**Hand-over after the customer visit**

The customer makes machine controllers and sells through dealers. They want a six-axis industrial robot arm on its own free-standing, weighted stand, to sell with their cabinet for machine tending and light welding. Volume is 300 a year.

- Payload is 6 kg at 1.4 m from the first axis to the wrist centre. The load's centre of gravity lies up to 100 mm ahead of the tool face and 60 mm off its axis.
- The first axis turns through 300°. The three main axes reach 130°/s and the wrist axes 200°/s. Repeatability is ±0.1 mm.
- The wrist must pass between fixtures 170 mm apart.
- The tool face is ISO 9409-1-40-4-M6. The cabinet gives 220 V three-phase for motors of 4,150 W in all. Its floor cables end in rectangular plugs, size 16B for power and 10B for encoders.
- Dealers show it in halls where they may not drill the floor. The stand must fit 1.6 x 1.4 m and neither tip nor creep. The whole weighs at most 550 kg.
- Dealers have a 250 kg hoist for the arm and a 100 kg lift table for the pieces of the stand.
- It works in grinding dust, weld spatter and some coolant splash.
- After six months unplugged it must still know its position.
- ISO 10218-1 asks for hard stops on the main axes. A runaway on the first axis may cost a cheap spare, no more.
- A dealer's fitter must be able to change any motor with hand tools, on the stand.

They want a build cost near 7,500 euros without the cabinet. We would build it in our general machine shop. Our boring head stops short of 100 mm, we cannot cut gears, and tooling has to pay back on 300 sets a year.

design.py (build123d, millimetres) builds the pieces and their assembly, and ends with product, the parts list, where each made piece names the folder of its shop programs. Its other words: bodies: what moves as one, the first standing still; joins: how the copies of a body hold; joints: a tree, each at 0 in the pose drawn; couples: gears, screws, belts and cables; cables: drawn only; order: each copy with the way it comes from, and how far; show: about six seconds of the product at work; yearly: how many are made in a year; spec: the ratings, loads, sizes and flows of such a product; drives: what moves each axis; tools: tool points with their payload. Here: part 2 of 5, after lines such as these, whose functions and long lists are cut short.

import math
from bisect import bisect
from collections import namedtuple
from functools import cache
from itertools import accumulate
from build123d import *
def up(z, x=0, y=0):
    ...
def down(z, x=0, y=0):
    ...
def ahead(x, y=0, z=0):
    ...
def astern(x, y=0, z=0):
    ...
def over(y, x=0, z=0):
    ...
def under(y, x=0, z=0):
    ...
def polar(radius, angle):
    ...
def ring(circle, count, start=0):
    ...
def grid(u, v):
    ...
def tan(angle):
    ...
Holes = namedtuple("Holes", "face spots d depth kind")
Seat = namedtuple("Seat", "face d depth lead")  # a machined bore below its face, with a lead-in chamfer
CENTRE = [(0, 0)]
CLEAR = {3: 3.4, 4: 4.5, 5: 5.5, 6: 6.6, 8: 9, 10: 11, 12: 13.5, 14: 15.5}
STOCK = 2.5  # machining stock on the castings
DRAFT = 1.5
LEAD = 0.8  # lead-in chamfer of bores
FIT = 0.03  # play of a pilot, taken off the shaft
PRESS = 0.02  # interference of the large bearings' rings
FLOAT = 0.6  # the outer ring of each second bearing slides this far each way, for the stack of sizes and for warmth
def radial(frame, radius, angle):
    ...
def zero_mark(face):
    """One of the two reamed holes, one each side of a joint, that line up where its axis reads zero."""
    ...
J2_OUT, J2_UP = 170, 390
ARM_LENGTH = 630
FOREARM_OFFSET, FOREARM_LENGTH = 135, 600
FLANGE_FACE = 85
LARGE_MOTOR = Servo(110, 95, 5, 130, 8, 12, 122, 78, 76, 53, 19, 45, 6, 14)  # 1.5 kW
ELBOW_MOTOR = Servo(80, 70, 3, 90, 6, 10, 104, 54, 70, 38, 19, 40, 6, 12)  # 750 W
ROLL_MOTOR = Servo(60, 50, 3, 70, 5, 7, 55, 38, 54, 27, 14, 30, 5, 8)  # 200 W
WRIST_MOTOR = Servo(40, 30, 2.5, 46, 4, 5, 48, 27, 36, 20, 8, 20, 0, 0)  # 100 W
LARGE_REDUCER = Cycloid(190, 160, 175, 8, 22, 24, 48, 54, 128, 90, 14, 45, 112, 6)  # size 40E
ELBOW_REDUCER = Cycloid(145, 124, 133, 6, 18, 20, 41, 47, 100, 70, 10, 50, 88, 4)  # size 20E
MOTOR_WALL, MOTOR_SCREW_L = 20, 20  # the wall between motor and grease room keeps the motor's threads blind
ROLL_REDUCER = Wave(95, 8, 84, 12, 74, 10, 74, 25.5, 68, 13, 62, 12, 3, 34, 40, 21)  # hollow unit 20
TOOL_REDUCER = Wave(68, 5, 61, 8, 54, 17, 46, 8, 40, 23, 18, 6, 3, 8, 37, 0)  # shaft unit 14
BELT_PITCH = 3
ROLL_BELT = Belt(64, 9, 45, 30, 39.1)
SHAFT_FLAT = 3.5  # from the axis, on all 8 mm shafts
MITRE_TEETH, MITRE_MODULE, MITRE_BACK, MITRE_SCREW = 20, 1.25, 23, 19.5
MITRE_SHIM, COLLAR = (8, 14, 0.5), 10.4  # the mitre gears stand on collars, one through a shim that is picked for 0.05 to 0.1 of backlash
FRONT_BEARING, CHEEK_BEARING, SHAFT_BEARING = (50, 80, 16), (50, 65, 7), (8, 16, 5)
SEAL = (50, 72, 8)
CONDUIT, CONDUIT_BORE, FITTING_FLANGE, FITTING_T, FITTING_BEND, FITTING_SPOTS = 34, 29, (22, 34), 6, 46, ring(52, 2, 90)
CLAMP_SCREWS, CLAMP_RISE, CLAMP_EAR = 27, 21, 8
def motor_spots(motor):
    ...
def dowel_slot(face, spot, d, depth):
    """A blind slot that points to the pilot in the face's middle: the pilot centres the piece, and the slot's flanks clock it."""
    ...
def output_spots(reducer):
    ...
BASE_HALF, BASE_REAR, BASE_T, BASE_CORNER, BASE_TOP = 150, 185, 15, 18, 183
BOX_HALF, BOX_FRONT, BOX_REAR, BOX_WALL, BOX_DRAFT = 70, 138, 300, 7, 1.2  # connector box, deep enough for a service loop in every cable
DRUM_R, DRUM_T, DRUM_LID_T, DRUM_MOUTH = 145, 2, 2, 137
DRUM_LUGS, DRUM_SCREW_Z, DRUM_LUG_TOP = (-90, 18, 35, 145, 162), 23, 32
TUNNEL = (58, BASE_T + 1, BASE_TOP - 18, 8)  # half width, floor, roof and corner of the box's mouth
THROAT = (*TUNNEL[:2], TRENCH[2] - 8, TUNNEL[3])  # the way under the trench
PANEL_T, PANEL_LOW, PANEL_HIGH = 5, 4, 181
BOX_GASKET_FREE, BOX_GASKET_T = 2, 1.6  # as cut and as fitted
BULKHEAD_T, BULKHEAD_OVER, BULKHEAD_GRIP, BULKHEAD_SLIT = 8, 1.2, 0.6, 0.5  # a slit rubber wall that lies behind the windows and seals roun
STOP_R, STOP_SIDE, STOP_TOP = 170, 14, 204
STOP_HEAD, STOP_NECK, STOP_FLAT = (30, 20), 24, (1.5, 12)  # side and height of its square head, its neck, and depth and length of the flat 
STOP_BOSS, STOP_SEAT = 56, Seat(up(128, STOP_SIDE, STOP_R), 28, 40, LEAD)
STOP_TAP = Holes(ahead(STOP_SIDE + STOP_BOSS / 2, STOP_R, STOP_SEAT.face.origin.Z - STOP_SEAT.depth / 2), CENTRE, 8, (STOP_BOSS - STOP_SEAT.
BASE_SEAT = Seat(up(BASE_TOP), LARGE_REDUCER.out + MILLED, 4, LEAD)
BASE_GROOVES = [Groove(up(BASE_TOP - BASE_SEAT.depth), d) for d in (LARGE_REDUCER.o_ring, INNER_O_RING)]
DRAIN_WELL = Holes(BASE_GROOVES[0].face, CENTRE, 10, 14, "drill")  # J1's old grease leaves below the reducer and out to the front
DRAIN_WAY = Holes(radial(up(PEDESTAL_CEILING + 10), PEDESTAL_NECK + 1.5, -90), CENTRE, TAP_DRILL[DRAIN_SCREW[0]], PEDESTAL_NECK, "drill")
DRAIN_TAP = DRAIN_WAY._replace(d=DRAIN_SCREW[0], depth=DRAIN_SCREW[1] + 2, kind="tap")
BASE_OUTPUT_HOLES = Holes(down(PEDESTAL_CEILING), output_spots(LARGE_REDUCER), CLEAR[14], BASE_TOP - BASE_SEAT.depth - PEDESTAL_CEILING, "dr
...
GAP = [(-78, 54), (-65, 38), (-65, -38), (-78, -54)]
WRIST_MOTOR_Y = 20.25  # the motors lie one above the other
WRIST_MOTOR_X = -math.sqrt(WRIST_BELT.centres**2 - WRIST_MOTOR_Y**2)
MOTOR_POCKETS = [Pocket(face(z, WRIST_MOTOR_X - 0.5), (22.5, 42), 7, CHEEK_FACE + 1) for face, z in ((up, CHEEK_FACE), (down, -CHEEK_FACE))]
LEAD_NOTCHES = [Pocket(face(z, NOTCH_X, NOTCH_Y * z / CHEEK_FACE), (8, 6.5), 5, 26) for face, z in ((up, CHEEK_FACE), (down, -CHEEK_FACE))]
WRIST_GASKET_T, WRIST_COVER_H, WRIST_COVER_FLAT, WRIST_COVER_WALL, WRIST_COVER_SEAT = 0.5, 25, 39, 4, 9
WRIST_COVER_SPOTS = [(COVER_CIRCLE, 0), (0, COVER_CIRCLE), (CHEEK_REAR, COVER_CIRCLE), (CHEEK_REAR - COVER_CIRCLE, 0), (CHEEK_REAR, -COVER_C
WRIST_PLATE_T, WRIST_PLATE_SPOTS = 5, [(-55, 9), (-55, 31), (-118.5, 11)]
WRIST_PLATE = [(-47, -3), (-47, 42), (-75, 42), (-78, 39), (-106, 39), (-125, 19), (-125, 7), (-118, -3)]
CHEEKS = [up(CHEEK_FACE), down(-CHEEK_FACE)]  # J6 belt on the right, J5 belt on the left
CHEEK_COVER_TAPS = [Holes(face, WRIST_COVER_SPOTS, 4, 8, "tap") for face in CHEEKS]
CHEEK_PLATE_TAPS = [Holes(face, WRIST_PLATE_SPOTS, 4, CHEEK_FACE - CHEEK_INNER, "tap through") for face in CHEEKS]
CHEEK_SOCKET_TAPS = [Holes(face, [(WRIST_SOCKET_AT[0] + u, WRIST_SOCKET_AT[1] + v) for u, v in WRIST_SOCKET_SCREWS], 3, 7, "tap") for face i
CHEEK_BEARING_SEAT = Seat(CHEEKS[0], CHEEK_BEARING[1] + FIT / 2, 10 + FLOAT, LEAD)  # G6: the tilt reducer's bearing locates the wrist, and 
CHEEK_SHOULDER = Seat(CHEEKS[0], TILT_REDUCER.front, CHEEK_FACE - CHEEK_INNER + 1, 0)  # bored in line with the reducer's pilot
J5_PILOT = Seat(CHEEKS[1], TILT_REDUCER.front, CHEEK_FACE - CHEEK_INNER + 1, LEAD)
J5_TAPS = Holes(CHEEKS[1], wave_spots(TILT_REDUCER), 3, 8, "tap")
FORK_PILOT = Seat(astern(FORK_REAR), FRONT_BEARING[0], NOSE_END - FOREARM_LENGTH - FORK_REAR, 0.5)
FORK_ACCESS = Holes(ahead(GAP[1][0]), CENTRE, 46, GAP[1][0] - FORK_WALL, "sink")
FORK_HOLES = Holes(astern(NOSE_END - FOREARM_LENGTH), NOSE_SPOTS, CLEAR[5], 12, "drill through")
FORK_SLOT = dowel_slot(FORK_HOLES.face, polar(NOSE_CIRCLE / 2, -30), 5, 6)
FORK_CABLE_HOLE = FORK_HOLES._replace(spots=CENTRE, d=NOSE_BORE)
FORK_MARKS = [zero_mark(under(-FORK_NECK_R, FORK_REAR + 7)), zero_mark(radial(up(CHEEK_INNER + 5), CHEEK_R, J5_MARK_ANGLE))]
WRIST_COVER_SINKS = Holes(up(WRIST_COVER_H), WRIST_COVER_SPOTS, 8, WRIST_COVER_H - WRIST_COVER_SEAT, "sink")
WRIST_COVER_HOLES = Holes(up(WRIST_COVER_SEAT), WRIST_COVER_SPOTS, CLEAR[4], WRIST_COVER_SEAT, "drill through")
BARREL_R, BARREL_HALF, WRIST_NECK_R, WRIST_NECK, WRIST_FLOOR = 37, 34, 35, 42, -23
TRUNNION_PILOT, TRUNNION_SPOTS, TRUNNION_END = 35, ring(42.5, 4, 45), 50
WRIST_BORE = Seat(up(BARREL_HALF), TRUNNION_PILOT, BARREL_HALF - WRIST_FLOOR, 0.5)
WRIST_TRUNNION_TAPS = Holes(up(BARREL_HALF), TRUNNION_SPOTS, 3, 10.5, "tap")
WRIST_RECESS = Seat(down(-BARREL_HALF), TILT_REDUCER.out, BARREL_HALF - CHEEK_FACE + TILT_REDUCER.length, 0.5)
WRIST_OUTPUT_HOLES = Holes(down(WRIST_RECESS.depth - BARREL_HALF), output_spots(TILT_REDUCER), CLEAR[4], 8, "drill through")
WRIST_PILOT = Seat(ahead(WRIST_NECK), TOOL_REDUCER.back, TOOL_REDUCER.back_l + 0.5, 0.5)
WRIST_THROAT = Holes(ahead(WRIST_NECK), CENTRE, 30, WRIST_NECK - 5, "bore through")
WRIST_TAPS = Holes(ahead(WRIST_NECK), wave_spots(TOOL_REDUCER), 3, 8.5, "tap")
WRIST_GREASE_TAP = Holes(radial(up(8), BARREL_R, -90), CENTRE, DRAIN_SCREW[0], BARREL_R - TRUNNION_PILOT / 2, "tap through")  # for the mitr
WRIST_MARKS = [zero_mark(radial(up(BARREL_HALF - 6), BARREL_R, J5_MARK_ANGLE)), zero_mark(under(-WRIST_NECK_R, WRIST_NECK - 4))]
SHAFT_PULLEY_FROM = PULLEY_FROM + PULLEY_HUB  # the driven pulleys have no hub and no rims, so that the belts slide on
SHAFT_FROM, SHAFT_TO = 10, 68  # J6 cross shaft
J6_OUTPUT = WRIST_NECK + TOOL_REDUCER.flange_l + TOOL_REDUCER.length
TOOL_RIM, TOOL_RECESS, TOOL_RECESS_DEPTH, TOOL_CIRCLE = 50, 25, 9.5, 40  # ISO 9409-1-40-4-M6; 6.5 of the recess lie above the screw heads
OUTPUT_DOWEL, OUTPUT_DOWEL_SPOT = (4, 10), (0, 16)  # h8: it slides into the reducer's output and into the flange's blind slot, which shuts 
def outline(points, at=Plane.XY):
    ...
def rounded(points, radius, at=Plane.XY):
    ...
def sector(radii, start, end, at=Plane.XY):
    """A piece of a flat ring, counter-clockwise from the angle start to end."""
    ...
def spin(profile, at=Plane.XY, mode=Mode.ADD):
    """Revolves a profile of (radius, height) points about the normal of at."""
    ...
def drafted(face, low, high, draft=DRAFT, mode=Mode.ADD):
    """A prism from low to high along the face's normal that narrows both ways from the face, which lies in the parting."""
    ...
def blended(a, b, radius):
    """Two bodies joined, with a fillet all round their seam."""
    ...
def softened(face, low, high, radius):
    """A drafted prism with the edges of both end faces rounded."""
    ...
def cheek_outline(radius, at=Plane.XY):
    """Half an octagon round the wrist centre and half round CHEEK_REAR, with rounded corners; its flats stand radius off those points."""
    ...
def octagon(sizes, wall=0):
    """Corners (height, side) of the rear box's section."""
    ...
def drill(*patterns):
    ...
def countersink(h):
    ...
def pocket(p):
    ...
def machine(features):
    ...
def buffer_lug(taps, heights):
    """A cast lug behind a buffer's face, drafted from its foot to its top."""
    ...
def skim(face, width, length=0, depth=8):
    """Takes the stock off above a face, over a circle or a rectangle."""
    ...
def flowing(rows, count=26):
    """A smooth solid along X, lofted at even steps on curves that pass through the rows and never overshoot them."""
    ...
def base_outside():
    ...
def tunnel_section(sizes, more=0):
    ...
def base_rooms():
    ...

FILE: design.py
def make_base():
    with BuildPart() as base:
        add(base_outside())
        add(base_rooms(), mode=Mode.SUBTRACT)
        skim(down(0), 3 * BASE_HALF, 3 * BOX_REAR)
        skim(up(BASE_TOP), 3 * BASE_HALF, 3 * BOX_REAR)
        skim(over(BOX_REAR, 0, BASE_TOP / 2), 3 * BASE_HALF, 2 * BASE_TOP)
        for angle in DRUM_LUGS:
            trim = outline([(DRUM_R - 0.1, BASE_T + 0.5), (DRUM_R + 8, BASE_T + 0.5), (DRUM_R + 8, DRUM_LUG_TOP + 1), (DRUM_R - 0.1, DRUM_LUG_TOP + 1)], Plane.XZ)
            revolve(Rot(0, 0, angle - 8) * trim, Axis.Z, 16, mode=Mode.SUBTRACT)
        skim(EARTH_TAP.face, EARTH_BOSS, depth=STOCK + 1)
        machine([BASE_SEAT, *BASE_GROOVES, BASE_OUTPUT_SINKS, BASE_OUTPUT_HOLES, DRAIN_WELL, DRAIN_WAY, DRAIN_TAP, BASE_SINKS, BASE_HOLES, BASE_DOWELS, STOP_SEAT, STOP_TAP,
                 PANEL_TAPS, EARTH_TAP, *DRUM_TAPS, *LOW_CLAMP_TAPS, SHELF_TAPS, BASE_MARK])
    return base.part


# ---------------------------------------------------------------- turret


def mouth_plane(x, y, z, slant, toward):
    """The slanted rim of a motor drum: it stands further out on the side toward."""
    return Plane((x, y, z), z_dir=(toward[0] * tan(slant), toward[1] * tan(slant), 1))


def drum_profile(radius, low, high):
    return [(0, low), (radius + tan(DRAFT) * low, low), (radius, 0), (radius - tan(DRAFT) * high, high), (0, high)]


@cache
def turret_outside():
    low, high = DISC_LOW - 5.5, J1_MOTOR + STOCK + 2
    with BuildPart() as shoulder:
        spin(drum_profile(SHOULDER_R, SHOULDER_MOUTH - 15, SHOULDER_END), up(0, J2_OUT, J2_UP))
        add(softened(rounded(NECK, 10), *NECK_SIDES, 6))
        split(bisect_by=mouth_plane(J2_OUT, J2_UP, SHOULDER_MOUTH, SHOULDER_SLANT, (-1, 0)))
        with BuildSketch(ahead(J2_OUT, J2_UP)):
            with BuildLine():
                (start, _), (_, level), top, clear = *SHOULDER_SCOOP, SHOULDER_R + 5, NECK_SIDES[0] - 5
                Spline(*SHOULDER_SCOOP, tangents=[(1, 0), (1, 0)])
                Polyline(SHOULDER_SCOOP[1], (top, level), (top, clear), (start, clear), SHOULDER_SCOOP[0])
            make_face()
        extrude(amount=SHOULDER_R + 5, both=True, mode=Mode.SUBTRACT)
    with BuildPart() as casting:
        spin([(0, low - 1), (DISC_R, low - 1), (DISC_R, DISC_HIGH), (DISC_R - 4, DISC_HIGH + 5), (DECK_R + 6, DISC_HIGH + 14), (DECK_R, DISC_HIGH + 24),
              (DECK_R, J1_MOTOR - 12), (DECK_R - 6, J1_MOTOR - 6), (PAD_R + 3, J1_MOTOR - 3), (PAD_R - 1, high + 1), (0, high + 1)], over(0))
        extrude(outline([(-DISC_R - 9, low), (DISC_R + 9, low), (DISC_R + 9, high), (-DISC_R - 9, high)]), DISC_R + 1, both=True, taper=DRAFT, mode=Mode.INTERSECT)
        add([shoulder.part, softened(rounded(LUG, 5), *LUG_SIDES, 3), softened(rounded(JUNCTION, 5), -JUNCTION_HALF[1], JUNCTION_HALF[1], 2.5)])
        extrude(rounded(RIB, 4, up(RIB_SIDES[0])), RIB_SIDES[1] - RIB_SIDES[0], (0, 0, 1), taper=DRAFT)
        extrude(rounded(grid(FITTING_FLANGE[1] + 1.5, FITTING_FLANGE[0] + 1.5), 10, JUNCTION_OUTLET.offset(-4)), 4 + STOCK, (0, 0, 1), taper=3)
        for taps in SHOULDER_BUFFER_TAPS:
            buffer_lug(taps, SHOULDER_LUG)
    return casting.part


@cache
def turret_rooms():
    r, m = LARGE_REDUCER, LARGE_MOTOR
    recess, pilot, hole = r.flange / 2 + 2 - STOCK, r.pilot / 2 - STOCK, m.pilot / 2 - STOCK
    with BuildPart() as first:
        spin([(0, DISC_LOW - 48), (recess, DISC_LOW - 40), (recess, J1_SEAT - STOCK), (pilot, J1_SEAT - STOCK), (pilot, J1_MOTOR - MOTOR_WALL), (hole, J1_MOTOR - MOTOR_WALL),
              (hole, J1_MOTOR + 35), (0, J1_MOTOR + 40)], over(0))
    with BuildPart() as second:
        cup = SHOULDER_R - SHOULDER_WALL
        spin([(0, -105), (cup - 1.5, -105), (cup, -40), (cup - 2, J2_MOTOR - 3), (cup - 7, J2_MOTOR + 3), (PAD_R + 4, J2_MOTOR + 3), (PAD_R, J2_MOTOR - STOCK), (hole, J2_MOTOR - STOCK),
              (hole, J2_MOTOR + MOTOR_WALL), (pilot, J2_MOTOR + MOTOR_WALL), (pilot, J2_SEAT + STOCK), (recess, J2_SEAT + STOCK), (recess, SHOULDER_END), (recess - 1.5, SHOULDER_END + 40), (0, SHOULDER_END + 40)],
             up(0, J2_OUT, J2_UP))
    with BuildPart() as cables:
        half, wide = JUNCTION_HALF[0] - 12, JUNCTION_HALF[1] - 12
        drafted(rounded([(JUNCTION_X - half, JUNCTION_FLOOR), (JUNCTION_X + half, JUNCTION_FLOOR), (JUNCTION_X + half, JUNCTION_TOP + 35), (JUNCTION_X - half, JUNCTION_TOP + 35)], 6), -wide, wide)
        slot = [(SLOT_X - SLOT_HALF[0], DISC_LOW - 30), (SLOT_X + SLOT_HALF[0], DISC_LOW - 30), (SLOT_X + SLOT_HALF[0], JUNCTION_FLOOR + 10), (SLOT_X - SLOT_HALF[0], JUNCTION_FLOOR + 10)]
        drafted(outline(slot), -SLOT_HALF[1], SLOT_HALF[1])
        spin([(DISC_R - 4.5, DISC_LOW - 40), (DISC_R + 9, DISC_LOW - 40), (DISC_R + 9, DISC_HIGH + 18), (DISC_R - 4.5, DISC_HIGH + 4)], over(0), Mode.SUBTRACT)
    pockets = [extrude(rounded(NECK_POCKET, 6, up(z)), 90, (0, 0, way), taper=1) for z, way in zip(NECK_WEB, (-1, 1))]
    return first.part, second.part, cables.part, *pockets


def make_turret():
    with BuildPart() as turret:
        add(turret_outside())
        add(turret_rooms(), mode=Mode.SUBTRACT)
        skim(under(DISC_LOW), 2 * DISC_R + 10)
        skim(over(J1_MOTOR, (J1_PAD_FRONT - PAD_R - 2) / 2), J1_PAD_FRONT + PAD_R + 2, 2 * PAD_R + 4)
        skim(down(J2_MOTOR, J2_OUT, J2_UP), 2 * PAD_R + 6)
        skim(JUNCTION_TAPS.face, 2 * JUNCTION_HALF[0] + 4, 2 * JUNCTION_HALF[1] + 4)
        skim(over(RIB_TOP, J2_OUT - 30, sum(RIB_SIDES) / 2), 130, 34)
        skim(JUNCTION_OUTLET, 2 * FITTING_FLANGE[1] + 4, 2 * FITTING_FLANGE[0] + 4)
        machine([*J1_DRIVE.values(), *J2_DRIVE.values(), EYE_TAP, STOP_PIN_SINK, STOP_PIN_SEAT, STOP_PIN_TAP, JUNCTION_TAPS, JUNCTION_HOLE, JUNCTION_OUTLET_TAPS,
                 *SHOULDER_BUFFER_TAPS, *HIGH_CLAMP_TAPS, GUIDE_TAPS, *TURRET_MARKS])
    return turret.part


# ---------------------------------------------------------------- lower arm
ARM_PARTING = Plane((0, 0, ARM_MIDDLE), (1, 0, -tan(ARM_CRANK)), (tan(ARM_CRANK), 0, 1))


def arm_outline(wall):
    """Side outline in the parting: two hubs, a bowed front edge and a hollow rear edge, all tangent."""
    span = ARM_LENGTH * math.hypot(1, tan(ARM_CRANK))
    hubs = [(Vector(0, 0), ARM_HUBS[0]), (Vector(span, 0), ARM_HUBS[1])]
    edges, ends = [], []
    for radius, way in ((ARM_BOW, -1), (ARM_WAIST, 1)):
        a, b = (radius + way * r for _, r in hubs)
        x = (a * a - b * b + span * span) / (2 * span)
        centre = Vector(x, math.sqrt(a * a - x * x))
        points = [centre + (p - centre).normalized() * (radius + way * wall) for p in (hubs[0][0], Vector(span / 2, 0), hubs[1][0])]
        edges.append(Edge.make_three_point_arc(*points))
        ends.append(points)
    edges.append(Edge.make_three_point_arc(ends[0][0], (wall - ARM_HUBS[0], 0), ends[1][0]))
    edges.append(Edge.make_three_point_arc(ends[0][2], (span + ARM_HUBS[1] - wall, 0), ends[1][2]))
    return ARM_PARTING * Face(Wire(edges))


def arm_beam(wall, edge):
    with BuildPart() as beam:
        drafted(arm_outline(wall), -50, 55)
        with BuildSketch(Plane.XZ):
            with BuildLine():
                inner = Line(*[(x, z + wall) for x, z in ARM_INNER])
                outer = ThreePointArc(*[(x, z - wall) for x, z in ARM_OUTER])
                Line(inner @ 0, outer @ 0)
                Line(inner @ 1, outer @ 1)
            make_face()
        extrude(amount=2 * ARM_HUBS[0], both=True, mode=Mode.INTERSECT)
        fillet([e for f in beam.faces() if abs(f.normal_at().Z) > 0.7 for e in f.edges()], edge)
    return beam.part


@cache
def arm_outside():
    with BuildPart() as casting:
        add(arm_beam(0, ARM_EDGE))
        with BuildSketch(up(SHOULDER_PAD - STOCK)) as pad:  # flat-topped pad that faces the shoulder drum
            Circle(SHOULDER_PAD_R)
            Polygon((0, -80), (74, -66), *SHOULDER_PAD_TOP[::-1], (66, 60), (0, 80), align=None)
        extrude(amount=30, taper=-HUB_DRAFT)
        spin([(0, ELBOW_PAD - STOCK), (ELBOW_PAD_R, ELBOW_PAD - STOCK), (ELBOW_PAD_R + 26 * tan(HUB_DRAFT), ELBOW_PAD + 23.5), (0, ELBOW_PAD + 23.5)], up(0, ARM_LENGTH))
        for hub in (SHOULDER_HUB, ELBOW_HUB):
            r, top = HUB_RELIEF[0] / 2, hub.output + HUB_RELIEF[1]
            spin([(0, top), (r - 5, top), (r - 3, top - 2), (r + 2, top - 26), (0, top - 26)], up(0, hub.x), Mode.SUBTRACT)
        for x, y, z in CLAMP_PADS:
            extrude(rounded(grid(14, CLAMP_SCREWS + 11), 8, up(z - 16, x, y)), 16 + STOCK, taper=HUB_DRAFT)
        nose = Pos(ARM_LENGTH, 0, NOSE_TIP) * Rot(0, 0, 180 + NOSE_AHEAD) * Pos(NOSE_R, 0) * rounded(grid(*NOSE), 4)
        extrude(nose, ELBOW_PAD + 22 - NOSE_TIP, (0, 0, 1), taper=-HUB_DRAFT)
    return casting.part


@cache
def arm_rooms():
    with BuildPart() as room:
        add(arm_beam(ARM_WALL, ARM_EDGE - ARM_WALL))
        for hub in (SHOULDER_HUB, ELBOW_HUB):
            axis, floor, rim, mouth = up(0, hub.x), hub.reducer.out / 2, hub.cap / 2 + 8, hub.opening / 2
            spin([(0, hub.pad), (floor + 14, hub.pad), (floor - 2, hub.floor + STOCK), (0, hub.floor + STOCK)], axis, Mode.SUBTRACT)
            spin([(0, hub.cap_seat - 12), (rim - 6, hub.cap_seat - 12), (rim + 2, hub.cap_seat), (rim + 2, hub.cap_seat + 40), (0, hub.cap_seat + 40)], axis, Mode.SUBTRACT)
            top = hub.cap_seat + 55
            spin([(0, hub.cap_seat - 14), (mouth + 1, hub.cap_seat - 14), (mouth, hub.cap_seat + STOCK), (hub.cap / 2 - 1, hub.cap_seat + STOCK), (hub.cap / 2 - 8, top), (0, top)], axis)
    return (room.part,)


def make_lower_arm():
    with BuildPart() as arm:
        add(arm_outside())
        add(arm_rooms(), mode=Mode.SUBTRACT)
        skim(down(SHOULDER_PAD), 300, depth=4)
        skim(down(ELBOW_PAD, ARM_LENGTH), 2 * ELBOW_PAD_R + 10)
        for taps in CLAMP_TAPS:
            skim(taps.face, 32, 2 * CLAMP_SCREWS + 26)
        machine([ELBOW_RELIEF, *HUBS[0].values(), *HUBS[1].values(), *CLAMP_TAPS, *ARM_MARKS])
    return arm.part


# ---------------------------------------------------------------- elbow housing and rear cover
J3_AXIS = up(0, 0, -FOREARM_OFFSET)


def ridged(corners):
    """The rear box's section with a ridge above and below, for draft from the parting."""
    ridge = tan(DRAFT) * corners[1][1]
    return [corners[0], (corners[0][0] + ridge, 0), *corners[1:5], (corners[4][0] - ridge, 0), *corners[5:]]


def box_section(corners, x, radius):
    face = outline(corners)
    return ahead(x) * face.fillet_2d(radius, [v for v in face.vertices() if abs(v.Y) > 1])


def gusset(shrink=0):
    """The web from the forearm down to the drum; its nose is crowned for draft."""
    half, plans = GUSSET_HALF - shrink, []
    for front, y in GUSSET:
        nose, tail = front - shrink, GUSSET_REAR + shrink
        corners = [(nose - GUSSET_CROWN, -half), (nose - GUSSET_CROWN, half), (tail + GUSSET_CROWN, half), (tail + GUSSET_CROWN, -half)]
        plan = Face(Wire([Edge.make_three_point_arc(corners[0], (nose, 0), corners[1]), Edge.make_line(*corners[1:3]),
                          Edge.make_three_point_arc(corners[2], (tail, 0), corners[3]), Edge.make_line(corners[3], corners[0])]))
        plans.append((over(y) * plan.fillet_2d(10, plan.vertices())).outer_wire())
    return Solid.make_loft(plans, ruled=True)


def elbow_drum():
    """Widest in the parting, and narrowing toward the motor's cup."""
    low, end = CUP_MOUTH - 20, ELBOW_R - tan(DRAFT) * ELBOW_END
    with BuildPart() as drum:
        with BuildSketch(Plane((0, -FOREARM_OFFSET, 0), (-1, 0, 0), (0, 1, 0))):
            with BuildLine():
                Spline((CUP_R - 2, low), (CUP_R + 0.5, CUP_MOUTH + 8), (ELBOW_R, 0), (end, ELBOW_END), tangents=[(0.07, 1), (0.12, 1), (0, 1), (-0.04, 1)])
                Polyline((end, ELBOW_END), (0, ELBOW_END), (0, low), (CUP_R - 2, low))
            make_face()
        revolve(axis=Axis(J3_AXIS.origin, J3_AXIS.z_dir))
    return drum.part


@cache
def housing_outside():
    forearm = blended(flowing(FOREARM_ROWS), gusset(), GUSSET_BLEND)
    drum = split(blended(elbow_drum(), gusset(0.4), GUSSET_BLEND + 3), mouth_plane(0, -FOREARM_OFFSET, CUP_MOUTH, CUP_SLANT, (0, 1)))
    bosses = [over(44, x, -left) * Solid.make_cone(TOP_BOSS_D / 2 + 2, TOP_BOSS_D / 2 - 1, top + STOCK - 44) for x, left, top in TOP_BOSSES]
    with BuildPart() as wedge:
        drafted(outline(WEDGE), -WEDGE_HALF, WEDGE_HALF)
        fillet([e for e in wedge.edges() if abs(e.center().Z) > WEDGE_HALF - 1 and (e.center().X > 30 or e.center().X < -50 and e.center().Y < -150)], 8)
    with BuildPart() as casting:
        add(forearm)
        extrude(box_section(ridged(octagon(OCTAGON)), HOUSING_REAR - STOCK, 10), FOREARM_ROWS[2][0] - 10 - HOUSING_REAR, (1, 0, 0))
        add([wedge.part, drum, *bosses])
        add(Pos(SADDLE_X, 0) * Rot(0, 0, 90) * flowing(SADDLE_ROWS, 14))
        extrude(rounded(grid(FITTING_FLANGE[0] + 3, FITTING_FLANGE[1] + 3), 8, up(OUTLET_FACE - 20, OUTLET_X)), 20 + STOCK, taper=3)
        for taps, foot in zip(ELBOW_BUFFER_TAPS, (GUSSET_HALF - 5, WEDGE_HALF - 5)):
            buffer_lug(taps, (foot, *ELBOW_LUGS))
    return casting.part


def forearm_room_rows():
    rows = [(x, high - HOUSING_WALL, wide - HOUSING_WALL - (0.5 if 50 < x < 200 else 0), n) for x, high, wide, n in FOREARM_ROWS[2:-1]]
    return [(J4_SEAT + J4_WALL, 47, 72, 3), *rows, (410, 44.5, 44.5, 2)]

@cache
def housing_rooms():
    r, m = ELBOW_REDUCER, ELBOW_MOTOR
    with BuildPart() as room:
        add(flowing(forearm_room_rows()))
        for x, left, top in TOP_BOSSES[:2]:  # the bosses' threads stay blind
            spin([(0, 42), (8, 42), (14, 56), (0, 56)], over(0, x, -left), Mode.SUBTRACT)
        extrude(outline([(-56, -182), (-158, -132), (-158, -64), (-84, -64), (-84, -30), (-30, -30), (-30, -60), (-56, -70)], up(-WEDGE_HALF + 7)), 2 * WEDGE_HALF - 14, (0, 0, 1))
        extrude(outline([(62, -159), (162, -46), (158, -30), (62, -30)], up(-GUSSET_HALF + 7)), 2 * GUSSET_HALF - 14, (0, 0, 1))
        spin([(0, -WEDGE_HALF), (CUP_R, -WEDGE_HALF), (CUP_R, -20), (ELBOW_R, -10), (ELBOW_R, ELBOW_END), (0, ELBOW_END)], J3_AXIS, Mode.SUBTRACT)
        seat, front = BEARING_SEAT.d / 2 - STOCK, TUBE_END - BEARING_SEAT.depth + STOCK
        spin([(0, 400), (35, 400), (35, front), (seat, front), (seat, TUBE_END + 50), (0, TUBE_END + 54)], ahead(0))
        recess, pilot = J4_RECESS.d / 2 - STOCK, J4_PILOT.d / 2 - STOCK
        spin([(0, HOUSING_REAR - 20), (recess, HOUSING_REAR - 20), (recess, J4_SEAT - STOCK), (pilot, J4_SEAT - STOCK), (pilot, J4_SEAT + 30), (0, J4_SEAT + 30)], ahead(0))
        extrude(rounded(grid(25, 71), 10, ahead(HOUSING_REAR - 20)), J4_SEAT - HOUSING_REAR + 17)  # room for the belt and the cables
        extrude(rounded(grid(WINDOW[0] / 2, WINDOW[1] / 2 - 1.5), 8, ahead(J4_SEAT - 10, 0, WINDOW_Z)), 40)
        extrude(rounded(grid(LEAD_WAY_SIZE[0] / 2, LEAD_WAY_SIZE[1] / 2), 8, LEAD_WAY), 20, both=True)
        recess, pilot, hole, cup, pad = r.flange / 2 + 2 - STOCK, r.pilot / 2 - STOCK, m.pilot / 2 - STOCK, CUP_R - CUP_WALL, CUP_PAD_R
        spin([(0, -115), (cup - 2, -115), (cup, -50), (cup - 1, J3_MOTOR - 2), (cup - 5, J3_MOTOR + 2), (pad + 3, J3_MOTOR + 2), (pad, J3_MOTOR - STOCK), (hole, J3_MOTOR - STOCK), (hole, J3_MOTOR + MOTOR_WALL),
              (pilot, J3_MOTOR + MOTOR_WALL), (pilot, J3_SEAT + STOCK), (recess, J3_SEAT + STOCK), (recess, ELBOW_END), (recess - 1.5, ELBOW_END + 40), (0, ELBOW_END + 40)], J3_AXIS)
    return (room.part,)


def make_elbow_housing():
    with BuildPart() as housing:
        add(housing_outside())
        add(housing_rooms(), mode=Mode.SUBTRACT)
        skim(astern(HOUSING_REAR), 300, 200)
        skim(ahead(TUBE_END), 120)
        skim(down(J3_MOTOR, 0, -FOREARM_OFFSET), 2 * CUP_PAD_R + 6)
        skim(OUTLET_HOLE.face, 60, 80)
        for taps in BOSS_TAPS:
            skim(taps.face, TOP_BOSS_D + 4)
        machine([*J3_DRIVE.values(), J4_RECESS, J4_PILOT, J4_TAPS, POST_TAPS, BEARING_SEAT, RING_TAPS, *BOSS_TAPS, *MARK_TAPS, OUTLET_HOLE, OUTLET_TAPS,
                 ROLL_PLATE_TAPS, *ELBOW_BUFFER_TAPS, *HOUSING_MARKS])
    return housing.part


def chin_section(x, wall):
    """The cover's chin carries the housing's wedge on to its tip."""
    share = (x - HOUSING_REAR) / (WEDGE_TIP - HOUSING_REAR)
    low, half = WEDGE_JOINT + share * (CHIN_TOP + 2 - WEDGE_JOINT) + 1.2 * wall, WEDGE_HALF - 3.5 * share - wall
    top = -38 if wall else -40
    face = outline([(top, -half), (top, half), (low, half), (low, -half)])
    return ahead(x) * face.fillet_2d(8 - wall, [v for v in face.vertices() if v.X < top - 1])


@cache
def rear_cover_outside():
    with BuildPart() as casting:
        loft([box_section(octagon(OCTAGON), CHIN_FACE + STOCK, 10), box_section(octagon(COVER_TAIL), COVER_END, 14)], ruled=True)
        fillet(casting.faces().sort_by(Axis.X)[0].edges(), COVER_EDGE)
        loft([chin_section(CHIN_FACE + STOCK, 0), chin_section(WEDGE_TIP - 12, 0)], ruled=True)
    return casting.part


@cache
def rear_cover_rooms():
    with BuildPart() as room:
        share = (COVER_THIN - CHIN_FACE) / (COVER_END - CHIN_FACE)
        thin = [a + share * (b - a) for a, b in zip(OCTAGON, COVER_TAIL)]
        loft([box_section(octagon(OCTAGON, COVER_WALL), CHIN_FACE + STOCK, 6), box_section(octagon(thin, COVER_WALL), COVER_THIN, 8.5),
              box_section(octagon(COVER_TAIL_ROOM, COVER_WALL), COVER_END + COVER_WALL, 10)], ruled=True)
        fillet(room.faces().sort_by(Axis.X)[0].edges(), COVER_EDGE - COVER_WALL)
        for y, z in POST_SPOTS:
            spin([(0, COVER_END), (11, COVER_END), (9, POST_END + STOCK), (0, POST_END + STOCK)], ahead(0, y, z), Mode.SUBTRACT)
        loft([chin_section(COVER_FACE - COVER_WALL, COVER_WALL), chin_section(WEDGE_TIP - 8, COVER_WALL)], ruled=True)
    return (room.part,)


def make_rear_cover():
    with BuildPart() as cover:
        add(rear_cover_outside())
        add(rear_cover_rooms(), mode=Mode.SUBTRACT)
        skim(ahead(CHIN_FACE), 300, 200)
        skim(ahead(COVER_FACE, CHIN_TOP + 100), 200, 200)
        drill(COVER_SINKS, COVER_SPOTFACES, COVER_HOLES)
    return cover.part


# ---------------------------------------------------------------- fork, wrist covers and wrist body


@cache
def fork_outside():
    with BuildPart() as casting:
        drafted(cheek_outline(CHEEK_R + tan(DRAFT) * CHEEK_FACE), -CHEEK_FACE - STOCK, CHEEK_FACE + STOCK)
        spin([(0, FORK_REAR - STOCK - 2), (FORK_NECK_R, FORK_REAR - STOCK + 1), (FORK_NECK_R, CHEEK_REAR), (0, CHEEK_REAR)], ahead(0))
    return casting.part


@cache
def fork_rooms():
    with BuildPart() as gap:
        drafted(outline([*GAP, (GAP[0][0], -80), (85, -80), (85, 80), (GAP[0][0], 80)]), -CHEEK_INNER, CHEEK_INNER)
        drafted(Face(Wire.make_circle(CHEEK_SHOULDER.d / 2 - STOCK)), -CHEEK_FACE - 25, CHEEK_FACE + 25)
    with BuildPart() as motors:
        drafted(rounded(grid(*[half - 1.5 for half in MOTOR_POCKETS[0].half]), 7, MOTOR_POCKETS[0].face.offset(-CHEEK_FACE)), -CHEEK_FACE - 30, CHEEK_FACE + 30, 1.1)
        spin([(0, FORK_WALL + STOCK), (34, FORK_WALL + STOCK), (39, FORK_WALL + 8), (39, WRIST_MOTOR_X), (0, WRIST_MOTOR_X)], ahead(0))
    return gap.part, motors.part


def make_fork():
    with BuildPart() as fork:
        add(fork_outside())
        add(fork_rooms(), mode=Mode.SUBTRACT)
        for face in CHEEKS:
            skim(face, 320, 120)
        skim(FORK_PILOT.face, 110)
        machine([*CHEEK_COVER_TAPS, *CHEEK_PLATE_TAPS, CHEEK_BEARING_SEAT, CHEEK_SHOULDER, J5_PILOT, J5_TAPS, FORK_PILOT, FORK_ACCESS, FORK_HOLES, FORK_SLOT, FORK_CABLE_HOLE,
                 *MOTOR_POCKETS, *LEAD_NOTCHES, *CHEEK_SOCKET_TAPS, *FORK_MARKS])
    return fork.part


def cover_shell(wall, low):
    """A flat-topped dome on the cheek's outline."""
    with BuildPart() as dome:
        extrude(cheek_outline(CHEEK_R + 0.2 - wall, up(low)), WRIST_COVER_H - wall - low, taper=2)
        top = dome.faces().sort_by(Axis.Z)[-1]
        chamfer(top.edges(), CHEEK_R - WRIST_COVER_FLAT - 1 - 0.5 * wall, 16 - 0.7 * wall, reference=top)
        level = [e for e in dome.edges() if e.bounding_box().size.Z < 0.01 and e.center().Z > 1]
        fillet([e for e in level if e.center().Z < 15], 12 - wall)
        fillet(dome.faces().sort_by(Axis.Z)[-1].edges(), 2)
    return dome.part


@cache
def wrist_cover_outside():
    return cover_shell(0, -STOCK)


@cache
def wrist_cover_rooms():
    with BuildPart() as room:
        add(cover_shell(WRIST_COVER_WALL, -STOCK))
        with Locations(*[(x, y, -STOCK) for x, y in WRIST_COVER_SPOTS]):  # screw bosses
            Cone(5.8, 6.8, WRIST_COVER_H, align=(Align.CENTER, Align.CENTER, Align.MIN), mode=Mode.SUBTRACT)
    return (room.part,)


def make_wrist_cover():
    with BuildPart() as cover:
        add(wrist_cover_outside())
        add(wrist_cover_rooms(), mode=Mode.SUBTRACT)
        skim(down(0), 320, 120)
        drill(WRIST_COVER_SINKS, WRIST_COVER_HOLES)
    return cover.part


@cache
def wrist_body_outside():
    side, neck = BARREL_HALF + STOCK, WRIST_NECK + STOCK
    barrel = Solid.make_cylinder(BARREL_R, 4 * side, Plane((0, 0, -2 * side), (-1, 0, 0), (0, 0, 1)))
    throat = ahead(0) * Solid.make_cone(WRIST_NECK_R - 4, WRIST_NECK_R + 1, neck + 9)
    with BuildPart() as casting:
        add(blended(barrel, throat, 4))
        extrude(under(0) * outline([(-60, -side), (neck, -side), (neck, side), (-60, side)]), 45, both=True, taper=DRAFT, mode=Mode.INTERSECT)
    return casting.part


@cache
def wrist_body_rooms():
    with BuildPart() as room:
        spin([(0, WRIST_FLOOR + STOCK), (WRIST_BORE.d / 2 - STOCK, WRIST_FLOOR + STOCK), (WRIST_BORE.d / 2 - STOCK, BARREL_HALF + 25), (0, BARREL_HALF + 27)])
        spin([(0, 0), (WRIST_THROAT.d / 2 - STOCK, 0), (WRIST_THROAT.d / 2 - STOCK, WRIST_NECK + 25), (0, WRIST_NECK + 27)], ahead(0))
    return (room.part,)


def make_wrist_body():
    with BuildPart() as body:
        add(wrist_body_outside())
        add(wrist_body_rooms(), mode=Mode.SUBTRACT)
        for face in (WRIST_BORE.face, WRIST_RECESS.face, WRIST_PILOT.face):
            skim(face, 130)
        machine([WRIST_BORE, WRIST_TRUNNION_TAPS, WRIST_RECESS, WRIST_OUTPUT_HOLES, WRIST_PILOT, WRIST_THROAT, WRIST_TAPS, WRIST_GREASE_TAP, *WRIST_MARKS])
    return body.part


# ---------------------------------------------------------------- turned pieces: outside and inside as (diameter, z) from low to high
Turned = namedtuple("Turned", "outer inner")


def stepped(*steps, breaks=(0.5, 0.5), inside=False):
    """A contour from steps (diameter, from, to), with a chamfer at each end."""
    points = [p for d, low, high in steps for p in ((d, low), (d, high))]
    way = 2 if inside else -2
    (d0, z0), (d1, z1) = points[0], points[-1]
    first = [(d0 + way * breaks[0], z0), (d0, z0 + breaks[0])] if breaks[0] else points[:1]
    last = [(d1, z1 - breaks[1]), (d1 + way * breaks[1], z1)] if breaks[1] else points[-1:]
    return first + points[1:-1] + last


def bored(*steps, breaks=(0.5, 0.5)):
    return stepped(*steps, breaks=breaks, inside=True)


def turned(shape, *patterns):
    inner = shape.inner or [(0, shape.outer[0][1]), (0, shape.outer[-1][1])]
    with BuildPart() as piece:
        spin([(d / 2, z) for d, z in shape.outer + inner[::-1]])
        drill(*patterns)
    return piece.part


def pitch_radius(teeth):
    return teeth * BELT_PITCH / (2 * math.pi)


BELT_LAND = 0.38  # from the belt's cords to the pulley's tips
STOP_PIN_SHAPE = Turned([*stepped((STOP_PIN_SEAT.d - FIT, -STOP_PIN_SEAT.depth, 0), breaks=(0.5, 0)), (STOP_PIN[0] + 2, 0), *stepped((STOP_PIN[0], 1, STOP_PIN[1]), breaks=(0, 1))], [])
STOP_FOOT, STOP_CHIN = STOP_SEAT.face.origin.Z - STOP_SEAT.depth, STOP_TOP - STOP_HEAD[1]
STOP_ROOT = STOP_SEAT.face.origin.Z + 4  # the neck begins above the seat, so that a bent post comes out
STOP_BLOCK_SHAPE = Turned(stepped((STOP_SEAT.d - FIT, STOP_FOOT, STOP_ROOT - 4), (STOP_NECK, STOP_ROOT, STOP_CHIN - 3), (STOP_HEAD[0], STOP_CHIN, STOP_CHIN + 1), breaks=(1, 0)), [])
STOP_FLAT_FACE = ahead(STOP_SEAT.d / 2 - STOP_FLAT[0], 0, STOP_TAP.face.origin.Z)
TUBE_BORE, TUBE_RECESS, TUBE_SPIGOT, SLEEVE_SEAT = TUBE_D - 2 * TUBE_WALL, 2.5, 10, 12
# The flange's pilot and face and the nose's seats are ground in line after welding; the nose's shoulder lets a straight driver past to the flange's screws.
TUBE_FLANGE_SHAPE = Turned(stepped((ROLL_REDUCER.out + 4, J4_OUTPUT - TUBE_RECESS, J4_OUTPUT + TUBE_FLANGE_T), (TUBE_D, J4_OUTPUT + TUBE_FLANGE_T, TUBE_FROM), (TUBE_BORE - 0.1, TUBE_FROM, TUBE_FROM + TUBE_SPIGOT)),
                           bored((ROLL_REDUCER.out, J4_OUTPUT - TUBE_RECESS, J4_OUTPUT), (SLEEVE_D, J4_OUTPUT, J4_OUTPUT + SLEEVE_SEAT),
                                 (SLEEVE_D - 2 * SLEEVE_WALL, J4_OUTPUT + SLEEVE_SEAT, TUBE_FROM + TUBE_SPIGOT), breaks=(0.5, 1)))
TUBE_FLANGE_HOLES = Holes(down(J4_OUTPUT), output_spots(ROLL_REDUCER), CLEAR[ROLL_REDUCER.out_screw], TUBE_FLANGE_T, "drill through")
TUBE_SHAPE = Turned(stepped((TUBE_D, TUBE_FROM, TUBE_TO), breaks=(0, 0)), bored((TUBE_BORE, TUBE_FROM, TUBE_TO), breaks=(0, 0)))
SLEEVE_SHAPE = Turned(stepped((SLEEVE_TUBE, SLEEVE_FROM, J4_OUTPUT - 1), (SLEEVE_D - 2 * FIT, J4_OUTPUT - 1, J4_OUTPUT + SLEEVE_SEAT), breaks=(0.3, 0.3)), bored((SLEEVE_D - 2 * SLEEVE_WALL, SLEEVE_FROM, J4_OUTPUT + SLEEVE_SEAT), breaks=(0.3, 0.3)))
BEARING_X = TUBE_END - BEARING_SEAT.depth + FLOAT
NOSE_SHAPE = Turned(stepped((TUBE_BORE - 0.1, TUBE_TO - TUBE_SPIGOT, TUBE_TO), (55, TUBE_TO, BEARING_X), (FRONT_BEARING[0] + PRESS, BEARING_X, TUBE_END - 4),
                            (FRONT_BEARING[0] - FIT, TUBE_END - 3, NOSE_END), breaks=(0.5, 1)), bored((NOSE_BORE, TUBE_TO - TUBE_SPIGOT, NOSE_END), breaks=(1, 1)))
NOSE_TAPS = Holes(up(NOSE_END), NOSE_SPOTS, 5, 11, "tap")
NOSE_DOWEL = Holes(up(NOSE_END), ring(NOSE_CIRCLE, 1, 30), 5, 7, "ream")
RING_SHAPE = Turned(stepped((BEARING_SEAT.d - FIT, -RING_SPIGOT, 0), (2 * RING_R, 0, RING_L)), bored((66, -RING_SPIGOT, RING_L - SEAL[2]), (SEAL[1], RING_L - SEAL[2], RING_L), breaks=(0.5, LEAD)))
RING_SINKS = Holes(up(RING_L), RING_SPOTS, 6, 3.5, "sink")
RING_HOLES = Holes(up(RING_L - RING_SINKS.depth), RING_SPOTS, CLEAR[3], RING_L - RING_SINKS.depth, "drill through")
ROLL_PULLEY_D = round(2 * (pitch_radius(ROLL_BELT.driven) - BELT_LAND), 1)
ROLL_PULLEY_SHAPE = Turned(stepped((ROLL_PULLEY_D, 0, ROLL_PULLEY_L), breaks=(0, 0)),
                           bored((ROLL_REDUCER.bore, 0, ROLL_PULLEY_L - ROLL_PULLEY_RECESS), (ROLL_REDUCER.shaft, ROLL_PULLEY_L - ROLL_PULLEY_RECESS, ROLL_PULLEY_L), breaks=(0.5, 0.3)))
ROLL_PULLEY_GROOVES = Holes(down(0), ring(ROLL_PULLEY_D - 0.6, ROLL_BELT.driven), 2, ROLL_PULLEY_L, "drill through")  # HTD 3M; tumbling rounds the tips, which are drawn sharp
ROLL_PULLEY_HOLES = Holes(down(0), ROLL_PULLEY_SPOTS, CLEAR[3], ROLL_PULLEY_L - ROLL_PULLEY_RECESS, "drill through")
TRUNNION_FROM, CHEEK_BEARING_Z = MITRE_BACK + 1, CHEEK_FACE - CHEEK_BEARING_SEAT.depth + FLOAT
SHAFT_BEARINGS_Z = (TRUNNION_FROM, TRUNNION_END - SHAFT_BEARING[2])
TRUNNION_COLLAR = CHEEK_BEARING_Z + CHEEK_BEARING[2]  # beyond it a wider rim shields the bearing from the belt's dust; the seat is ground to k5
TRUNNION_SHAPE = Turned(stepped((TRUNNION_PILOT - FIT, TRUNNION_FROM, BARREL_HALF), (CHEEK_BEARING[0] + 0.75 * PRESS, BARREL_HALF, TRUNNION_COLLAR), (54, TRUNNION_COLLAR, TRUNNION_COLLAR + FLOAT),
                                (62, TRUNNION_COLLAR + FLOAT, TRUNNION_END)),
                        bored((SHAFT_BEARING[1] - PRESS / 2, TRUNNION_FROM, TRUNNION_FROM + SHAFT_BEARING[2]), (13.5, TRUNNION_FROM + SHAFT_BEARING[2], SHAFT_BEARINGS_Z[1]), (SHAFT_BEARING[1] - PRESS / 2, SHAFT_BEARINGS_Z[1], TRUNNION_END)))
TRUNNION_HOLES = Holes(up(TRUNNION_END), TRUNNION_SPOTS, CLEAR[3], TRUNNION_END - BARREL_HALF, "drill through")
SHAFT_SHAPE = Turned(stepped((SHAFT_BEARING[0] - 0.01, SHAFT_FROM, MITRE_BACK), (COLLAR, MITRE_BACK, TRUNNION_FROM), (SHAFT_BEARING[0] + PRESS / 4, TRUNNION_FROM, TRUNNION_END), (SHAFT_BEARING[0] - 0.01, TRUNNION_END + 1, SHAFT_TO)), [])
SHAFT_FLATS = [MITRE_SCREW, (SHAFT_PULLEY_FROM + SHAFT_TO) / 2]
SHAFT_FLAT_L = 6
SPACER_SHAPE = Turned(stepped((COLLAR, TRUNNION_END, SHAFT_PULLEY_FROM), breaks=(0, 0)), bored((SHAFT_BEARING[0] + 0.1, TRUNNION_END, SHAFT_PULLEY_FROM), breaks=(0, 0)))
TOOL_FLOOR = FLANGE_FACE - TOOL_RECESS_DEPTH
TOOL_SHAPE = Turned(stepped((TOOL_RIM, J6_OUTPUT - 3, FLANGE_FACE), breaks=(0.5, 1)),
                    bored((TOOL_REDUCER.out, J6_OUTPUT - 3, J6_OUTPUT), (10, J6_OUTPUT, TOOL_FLOOR), (TOOL_RECESS, TOOL_FLOOR, FLANGE_FACE)))
TOOL_TAPS = Holes(up(FLANGE_FACE), ring(TOOL_CIRCLE, 4, 45), 6, 8.5, "tap")
TOOL_DOWEL = Holes(up(FLANGE_FACE), ring(TOOL_CIRCLE, 1), 6, 7, "ream")
TOOL_HOLES = Holes(up(TOOL_FLOOR), output_spots(TOOL_REDUCER), CLEAR[3], TOOL_FLOOR - J6_OUTPUT, "drill through")
TOOL_SLOT = dowel_slot(down(J6_OUTPUT), (OUTPUT_DOWEL_SPOT[0], -OUTPUT_DOWEL_SPOT[1]), OUTPUT_DOWEL[0], OUTPUT_DOWEL[1] / 2 + 0.5)
TOOL_MARK = zero_mark(radial(up(J6_OUTPUT + 2), TOOL_RIM / 2, 180))
POST_L, POST_STUD, POST_RELIEF = ROLL_MOTOR_FACE - POST_END, 16, (4.6, 2.5)
POST_TAP = Holes(up(POST_L), CENTRE, 5, 14, "tap")


def make_stop_block():
    with BuildPart() as post:
        add(turned(STOP_BLOCK_SHAPE))
        extrude(outline(grid(STOP_HEAD[0] / 2, STOP_HEAD[0] / 2), up(STOP_CHIN)), STOP_HEAD[1])
        skim(STOP_FLAT_FACE, STOP_SEAT.d, STOP_FLAT[1])
    return post.part


def make_stop_pin():
    return turned(STOP_PIN_SHAPE)


def make_tube_flange():
    return turned(TUBE_FLANGE_SHAPE, TUBE_FLANGE_HOLES)


def make_torque_tube():
    return turned(TUBE_SHAPE)


def make_cable_sleeve():
    return turned(SLEEVE_SHAPE)


def make_tube_nose():
    return turned(NOSE_SHAPE, NOSE_TAPS, NOSE_DOWEL)


def make_roll_ring():
    return turned(RING_SHAPE, RING_SINKS, RING_HOLES)


def make_roll_pulley():
    return turned(ROLL_PULLEY_SHAPE, ROLL_PULLEY_GROOVES, ROLL_PULLEY_HOLES)


def make_trunnion():
    return turned(TRUNNION_SHAPE, TRUNNION_HOLES)


def make_cross_shaft():
    with BuildPart() as shaft:
        add(turned(SHAFT_SHAPE))
        with Locations(*[(SHAFT_FLAT, 0, z) for z in SHAFT_FLATS]):  # flats for the set screws
            Box(2, 8, SHAFT_FLAT_L, align=(Align.MIN, Align.CENTER, Align.CENTER), mode=Mode.SUBTRACT)
    return shaft.part


def make_pulley_spacer():
    return turned(SPACER_SHAPE)


def make_tool_flange():
    with BuildPart() as flange:
        add(turned(TOOL_SHAPE, TOOL_TAPS, TOOL_DOWEL, TOOL_HOLES, TOOL_MARK))
        pocket(TOOL_SLOT)
    return flange.part


def make_cover_post():
    with BuildPart() as post:
        with BuildSketch():
            RegularPolygon(POST_AF / 2, 6, major_radius=False)
        extrude(amount=POST_L)
        spin([(0, -POST_STUD), (2.3, -POST_STUD), (3, 0.7 - POST_STUD), (3, -POST_RELIEF[1]), (POST_RELIEF[0] / 2, -POST_RELIEF[1]), (POST_RELIEF[0] / 2, 0), (0, 0)])
        drill(POST_TAP)
    return post.part


# ---------------------------------------------------------------- plates, gaskets and other flat pieces
GUIDE_HOLES = Holes(up(GUIDE_T), GUIDE_TAPS.spots, CLEAR[4], GUIDE_T, "drill through")
GUIDE_DRAIN_HOLE = Holes(ahead(LOOP_TRACK[1] + GUIDE_T, 0, DISC_LOW - DRAIN_WAY.face.origin.Z), CENTRE, 12, GUIDE_T, "drill through")  # with J1 at zero, it lies before the drain screw
GUIDE_FLARE, GUIDE_CORNER = (10, 2.5), 6  # height and width of the outer wall's bevel, past which the bends roll, and the notch's corners
SHELF_HOLES = Holes(up(SHELF_T), SHELF_TAPS.spots, CLEAR[4], SHELF_T, "drill through")
SHELF_ENDS = [Plane((*polar(sum(SHELF) / 2, 90 + side * SHELF_SPAN), SHELF_T), (*polar(1, 90 + side * (SHELF_SPAN + 90)), 0)) for side in (1, -1)]  # x looks out of each end
DRUM_GAP, DRUM_LOW = 50, BASE_T + 1  # degrees left open for the connector box
DRUM_SEAM = 0.1  # degrees that each half stands off the front seam, whose screw holds both
DRUM_WRAP = 180 - DRUM_GAP / 2 - DRUM_SEAM
SOCKET_SPOTS = [(x, c.height + y) for c in (POWER_SOCKET, SIGNAL_SOCKET) for x, y in grid(c.screws / 2, SOCKET_SCREWS / 2)]
BOARD_TAPS = Holes(up(PANEL_T, 0, BOARD_HEIGHT), grid(*BOARD_SCREWS), 3, PANEL_T, "tap through")
PANEL_THREADS = [Holes(up(PANEL_T), spots, d, PANEL_T, "tap through") for spots, d in ((SOCKET_SPOTS, 4), ([(x, HATCH_HEIGHT + y) for x, y in HATCH_SPOTS], 4), ([EARTH_SPOT], 5))] + [BOARD_TAPS]
JUNCTION_LID_HOLES = Holes(up(JUNCTION_LID), JUNCTION_SPOTS, CLEAR[5], JUNCTION_LID, "drill through")
GLAND_TAPS = Holes(up(JUNCTION_LID), GLAND_SPOTS, 16, JUNCTION_LID, "tap through")
ROLL_MOTOR_AT = (0, -ROLL_BELT.centres)
ROLL_PLATE_PILOT = Seat(up(ROLL_PLATE_T, *ROLL_MOTOR_AT), ROLL_MOTOR.pilot, ROLL_PLATE_T + 1, 0.5)
ROLL_PLATE_THREADS = [Holes(ROLL_PLATE_PILOT.face, motor_spots(ROLL_MOTOR), 5, ROLL_PLATE_T, "tap through"), Holes(up(ROLL_PLATE_T, 0, -BLOCK_Z), BLOCK_SPOTS, 4, ROLL_PLATE_T, "tap through")]
WRIST_PLATE_PILOT = Seat(up(WRIST_PLATE_T, WRIST_MOTOR_X, WRIST_MOTOR_Y), WRIST_MOTOR.pilot, WRIST_PLATE_T + 1, 0)

WRIST_PLATE_THREADS = Holes(WRIST_PLATE_PILOT.face, motor_spots(WRIST_MOTOR)[::2], 4, WRIST_PLATE_T, "tap through")
TENSION = 3  # length of the slots that tension the belts


def holes(spots, d):
    with Locations(*spots):
        Circle(d / 2, mode=Mode.SUBTRACT)


def plate(blank, thickness, *features):
    with BuildPart() as piece:
        extrude(blank, thickness, (0, 0, 1))
        machine(features)
    return piece.part


def make_loop_guide():
    """Its back is z = 0, and +x is the turret's front."""
    (inner, outer), (short, long) = LOOP_TRACK, GUIDE_WALLS
    notch = sector((inner - 3 * GUIDE_T, outer), 180 - GUIDE_NOTCH, 180 + GUIDE_NOTCH)
    with BuildPart() as guide:
        spin([(inner - GUIDE_T, 0), (outer + GUIDE_T, 0), (outer + GUIDE_T, long), (outer + GUIDE_FLARE[1], long), (outer, long - GUIDE_FLARE[0]), (outer, GUIDE_T),
              (inner, GUIDE_T), (inner, short), (inner - GUIDE_T, short)])
        extrude(notch.fillet_2d(GUIDE_CORNER, notch.vertices()), short, (0, 0, 1), mode=Mode.SUBTRACT)
        drill(GUIDE_HOLES, GUIDE_DRAIN_HOLE)
        countersink(GUIDE_HOLES)
    return guide.part


def loop_shelf_blank():
    with BuildSketch() as blank:
        add(sector(SHELF, 90 - SHELF_SPAN, 90 + SHELF_SPAN))
        fillet(blank.vertices(), 4)
    return blank.sketch


def make_loop_shelf():
    with BuildPart() as shelf:
        add(plate(loop_shelf_blank(), SHELF_T, SHELF_HOLES))
        countersink(SHELF_HOLES)
        for end in SHELF_ENDS:
            skim(Plane(end.location * Pos(0, 0, -SHELF_RAMP[1]) * Rot(0, SHELF_RAMP[0], 0)), 6 * SHELF_RAMP[1], 2 * (SHELF[1] - SHELF[0]))
    return shelf.part


def make_right_drum_shell():
    with BuildPart() as shell:
        wall = outline([(DRUM_R, DRUM_LOW), (DRUM_R + DRUM_T, DRUM_LOW), (DRUM_R + DRUM_T, BASE_TOP), (DRUM_R, BASE_TOP)], Plane.XZ)
        revolve(Rot(0, 0, DRUM_SEAM - 90) * wall, Axis.Z, DRUM_WRAP)
        drill(*[Holes(taps.face.offset(DRUM_T), CENTRE, CLEAR[5], DRUM_T, "drill through") for taps in DRUM_TAPS[:3]])
    return shell.part


def make_left_drum_shell():
    return mirror(make_right_drum_shell(), Plane.YZ)


def drum_lid_blank():
    with BuildSketch() as blank:
        Circle(DRUM_R + DRUM_T)
        holes(CENTRE, 2 * DRUM_MOUTH)
        split(bisect_by=Plane.YZ.offset(DRUM_R * tan(DRUM_SEAM)))
    return blank.sketch


def make_drum_lid():
    return plate(drum_lid_blank(), DRUM_LID_T)


def panel_outline():
    with BuildSketch() as blank:
        with Locations((0, (PANEL_LOW + PANEL_HIGH) / 2)):
            RectangleRounded(2 * BOX_HALF + 2, PANEL_HIGH - PANEL_LOW, 4)
        holes(PANEL_SPOTS, CLEAR[5])
    return blank.sketch


def connector_plate_blank():
    with BuildSketch() as blank:
        add(panel_outline())
        with Locations((0, HATCH_HEIGHT)):
            RectangleRounded(*HATCH_WINDOW, 2, mode=Mode.SUBTRACT)
        for c in (POWER_SOCKET, SIGNAL_SOCKET):
            with Locations((0, c.height)):
                RectangleRounded(c.opening, SOCKET_OPENING, 2, mode=Mode.SUBTRACT)
    return blank.sketch


def make_connector_plate():
    return plate(connector_plate_blank(), PANEL_T, *PANEL_THREADS)


def connector_gasket_blank():
    with BuildSketch() as blank:
        add(panel_outline())
        add(tunnel_section(TUNNEL), mode=Mode.SUBTRACT)
    return blank.sketch


def make_connector_gasket():
    return plate(connector_gasket_blank(), BOX_GASKET_FREE)


def battery_hatch_blank():
    with BuildSketch() as blank:
        RectangleRounded(*HATCH, 4)
        holes(HATCH_SPOTS, CLEAR[4])
    return blank.sketch


def make_battery_hatch():
    return plate(battery_hatch_blank(), HATCH_T)


def hatch_gasket_blank():
    with BuildSketch() as blank:
        add(battery_hatch_blank())
        RectangleRounded(*HATCH_WINDOW, 2, mode=Mode.SUBTRACT)
    return blank.sketch


def make_hatch_gasket():
    return plate(hatch_gasket_blank(), BOX_GASKET_FREE)


def bulkhead_blank():
    with BuildSketch() as blank:
        add(tunnel_section(THROAT, BULKHEAD_OVER))
        for d, x, z in HARNESS:
            holes([(x, z)], d - BULKHEAD_GRIP)
            with Locations((x + math.copysign(BOX_HALF / 2, x), z)):  # the cables go in sideways
                Rectangle(BOX_HALF, BULKHEAD_SLIT, mode=Mode.SUBTRACT)
    return blank.sketch


def make_harness_bulkhead():
    return plate(bulkhead_blank(), BULKHEAD_T)


def junction_lid_blank():
    with BuildSketch() as blank:
        RectangleRounded(2 * JUNCTION_HALF[0], 2 * JUNCTION_HALF[1], 4)
    return blank.sketch


def make_junction_lid():
    return plate(junction_lid_blank(), JUNCTION_LID, GLAND_TAPS, JUNCTION_LID_HOLES)


def junction_gasket_blank():
    with BuildSketch() as blank:
        add(junction_lid_blank())
        Rectangle(2 * JUNCTION_HALF[0] - 24, 2 * JUNCTION_HALF[1] - 24, mode=Mode.SUBTRACT)
        holes(JUNCTION_SPOTS, CLEAR[5])
    return blank.sketch


def make_junction_gasket():
    return plate(junction_gasket_blank(), BOX_GASKET_FREE)


def cap_blank(hub):
    with BuildSketch() as blank:
        Circle(hub.cap / 2)
        holes(cap_spots(hub), CLEAR[5])
    return blank.sketch


def make_shoulder_cap():
    return plate(cap_blank(SHOULDER_HUB), CAP_T)


def make_elbow_cap():
    return plate(cap_blank(ELBOW_HUB), CAP_T)


def cap_gasket_blank(hub):
    with BuildSketch() as blank:
        add(cap_blank(hub))
        holes(CENTRE, hub.opening + 2)
    return blank.sketch


def make_shoulder_gasket():
    return plate(cap_gasket_blank(SHOULDER_HUB), BOX_GASKET_FREE)


def make_elbow_gasket():
    return plate(cap_gasket_blank(ELBOW_HUB), BOX_GASKET_FREE)


def roll_plate_blank():
    with BuildSketch() as blank:
        add(rounded(octagon(ROLL_PLATE), 8))
        with Locations((0, -WINDOW_Z)):  # cable way
            RectangleRounded(WINDOW[0] - 4, WINDOW[1] + 30, 4, mode=Mode.SUBTRACT)
        with Locations(*[(side * ROLL_PULLEY_D / 2 + 2 * side, 7) for side in (-1, 1)]):  # to see and guide the belt onto the large pulley
            RectangleRounded(14, 26, 4, mode=Mode.SUBTRACT)
        for taps in (POST_TAPS, ROLL_PLATE_TAPS):
            with Locations(*taps.spots):
                SlotCenterToCenter(TENSION, CLEAR[taps.d], rotation=90, mode=Mode.SUBTRACT)
        holes(CENTRE, NOSE_BORE)
    return blank.sketch


def make_roll_motor_plate():
    return plate(roll_plate_blank(), ROLL_PLATE_T, ROLL_PLATE_PILOT, *ROLL_PLATE_THREADS)


def wrist_plate_blank():
    with BuildSketch() as blank:
        add(rounded(WRIST_PLATE, 3))
        with Locations(*WRIST_PLATE_SPOTS):
            SlotCenterToCenter(TENSION - 1, CLEAR[4], mode=Mode.SUBTRACT)
    return blank.sketch


def make_wrist_motor_plate():
    return plate(wrist_plate_blank(), WRIST_PLATE_T, WRIST_PLATE_PILOT, WRIST_PLATE_THREADS)


REAR_GASKET_FREE, WRIST_GASKET_FREE = 3, 0.6  # as cut, before the covers squeeze them


def rear_gasket_blank():
    with BuildSketch() as blank:
        add(rounded(octagon(OCTAGON), 10))
        add(rounded(octagon(OCTAGON, COVER_WALL + 1), 5), mode=Mode.SUBTRACT)
    return blank.sketch


def make_rear_gasket():
    return plate(rear_gasket_blank(), REAR_GASKET_FREE)


def wrist_gasket_blank():
    with BuildSketch() as blank:
        add(cheek_outline(CHEEK_R - 0.2))
        add(cheek_outline(CHEEK_R - WRIST_COVER_WALL), mode=Mode.SUBTRACT)
        with Locations(*WRIST_COVER_SPOTS):
            Circle(5.2)
        holes(WRIST_COVER_SPOTS, CLEAR[4])
    return blank.sketch


def make_wrist_gasket():
    return plate(wrist_gasket_blank(), WRIST_GASKET_FREE)
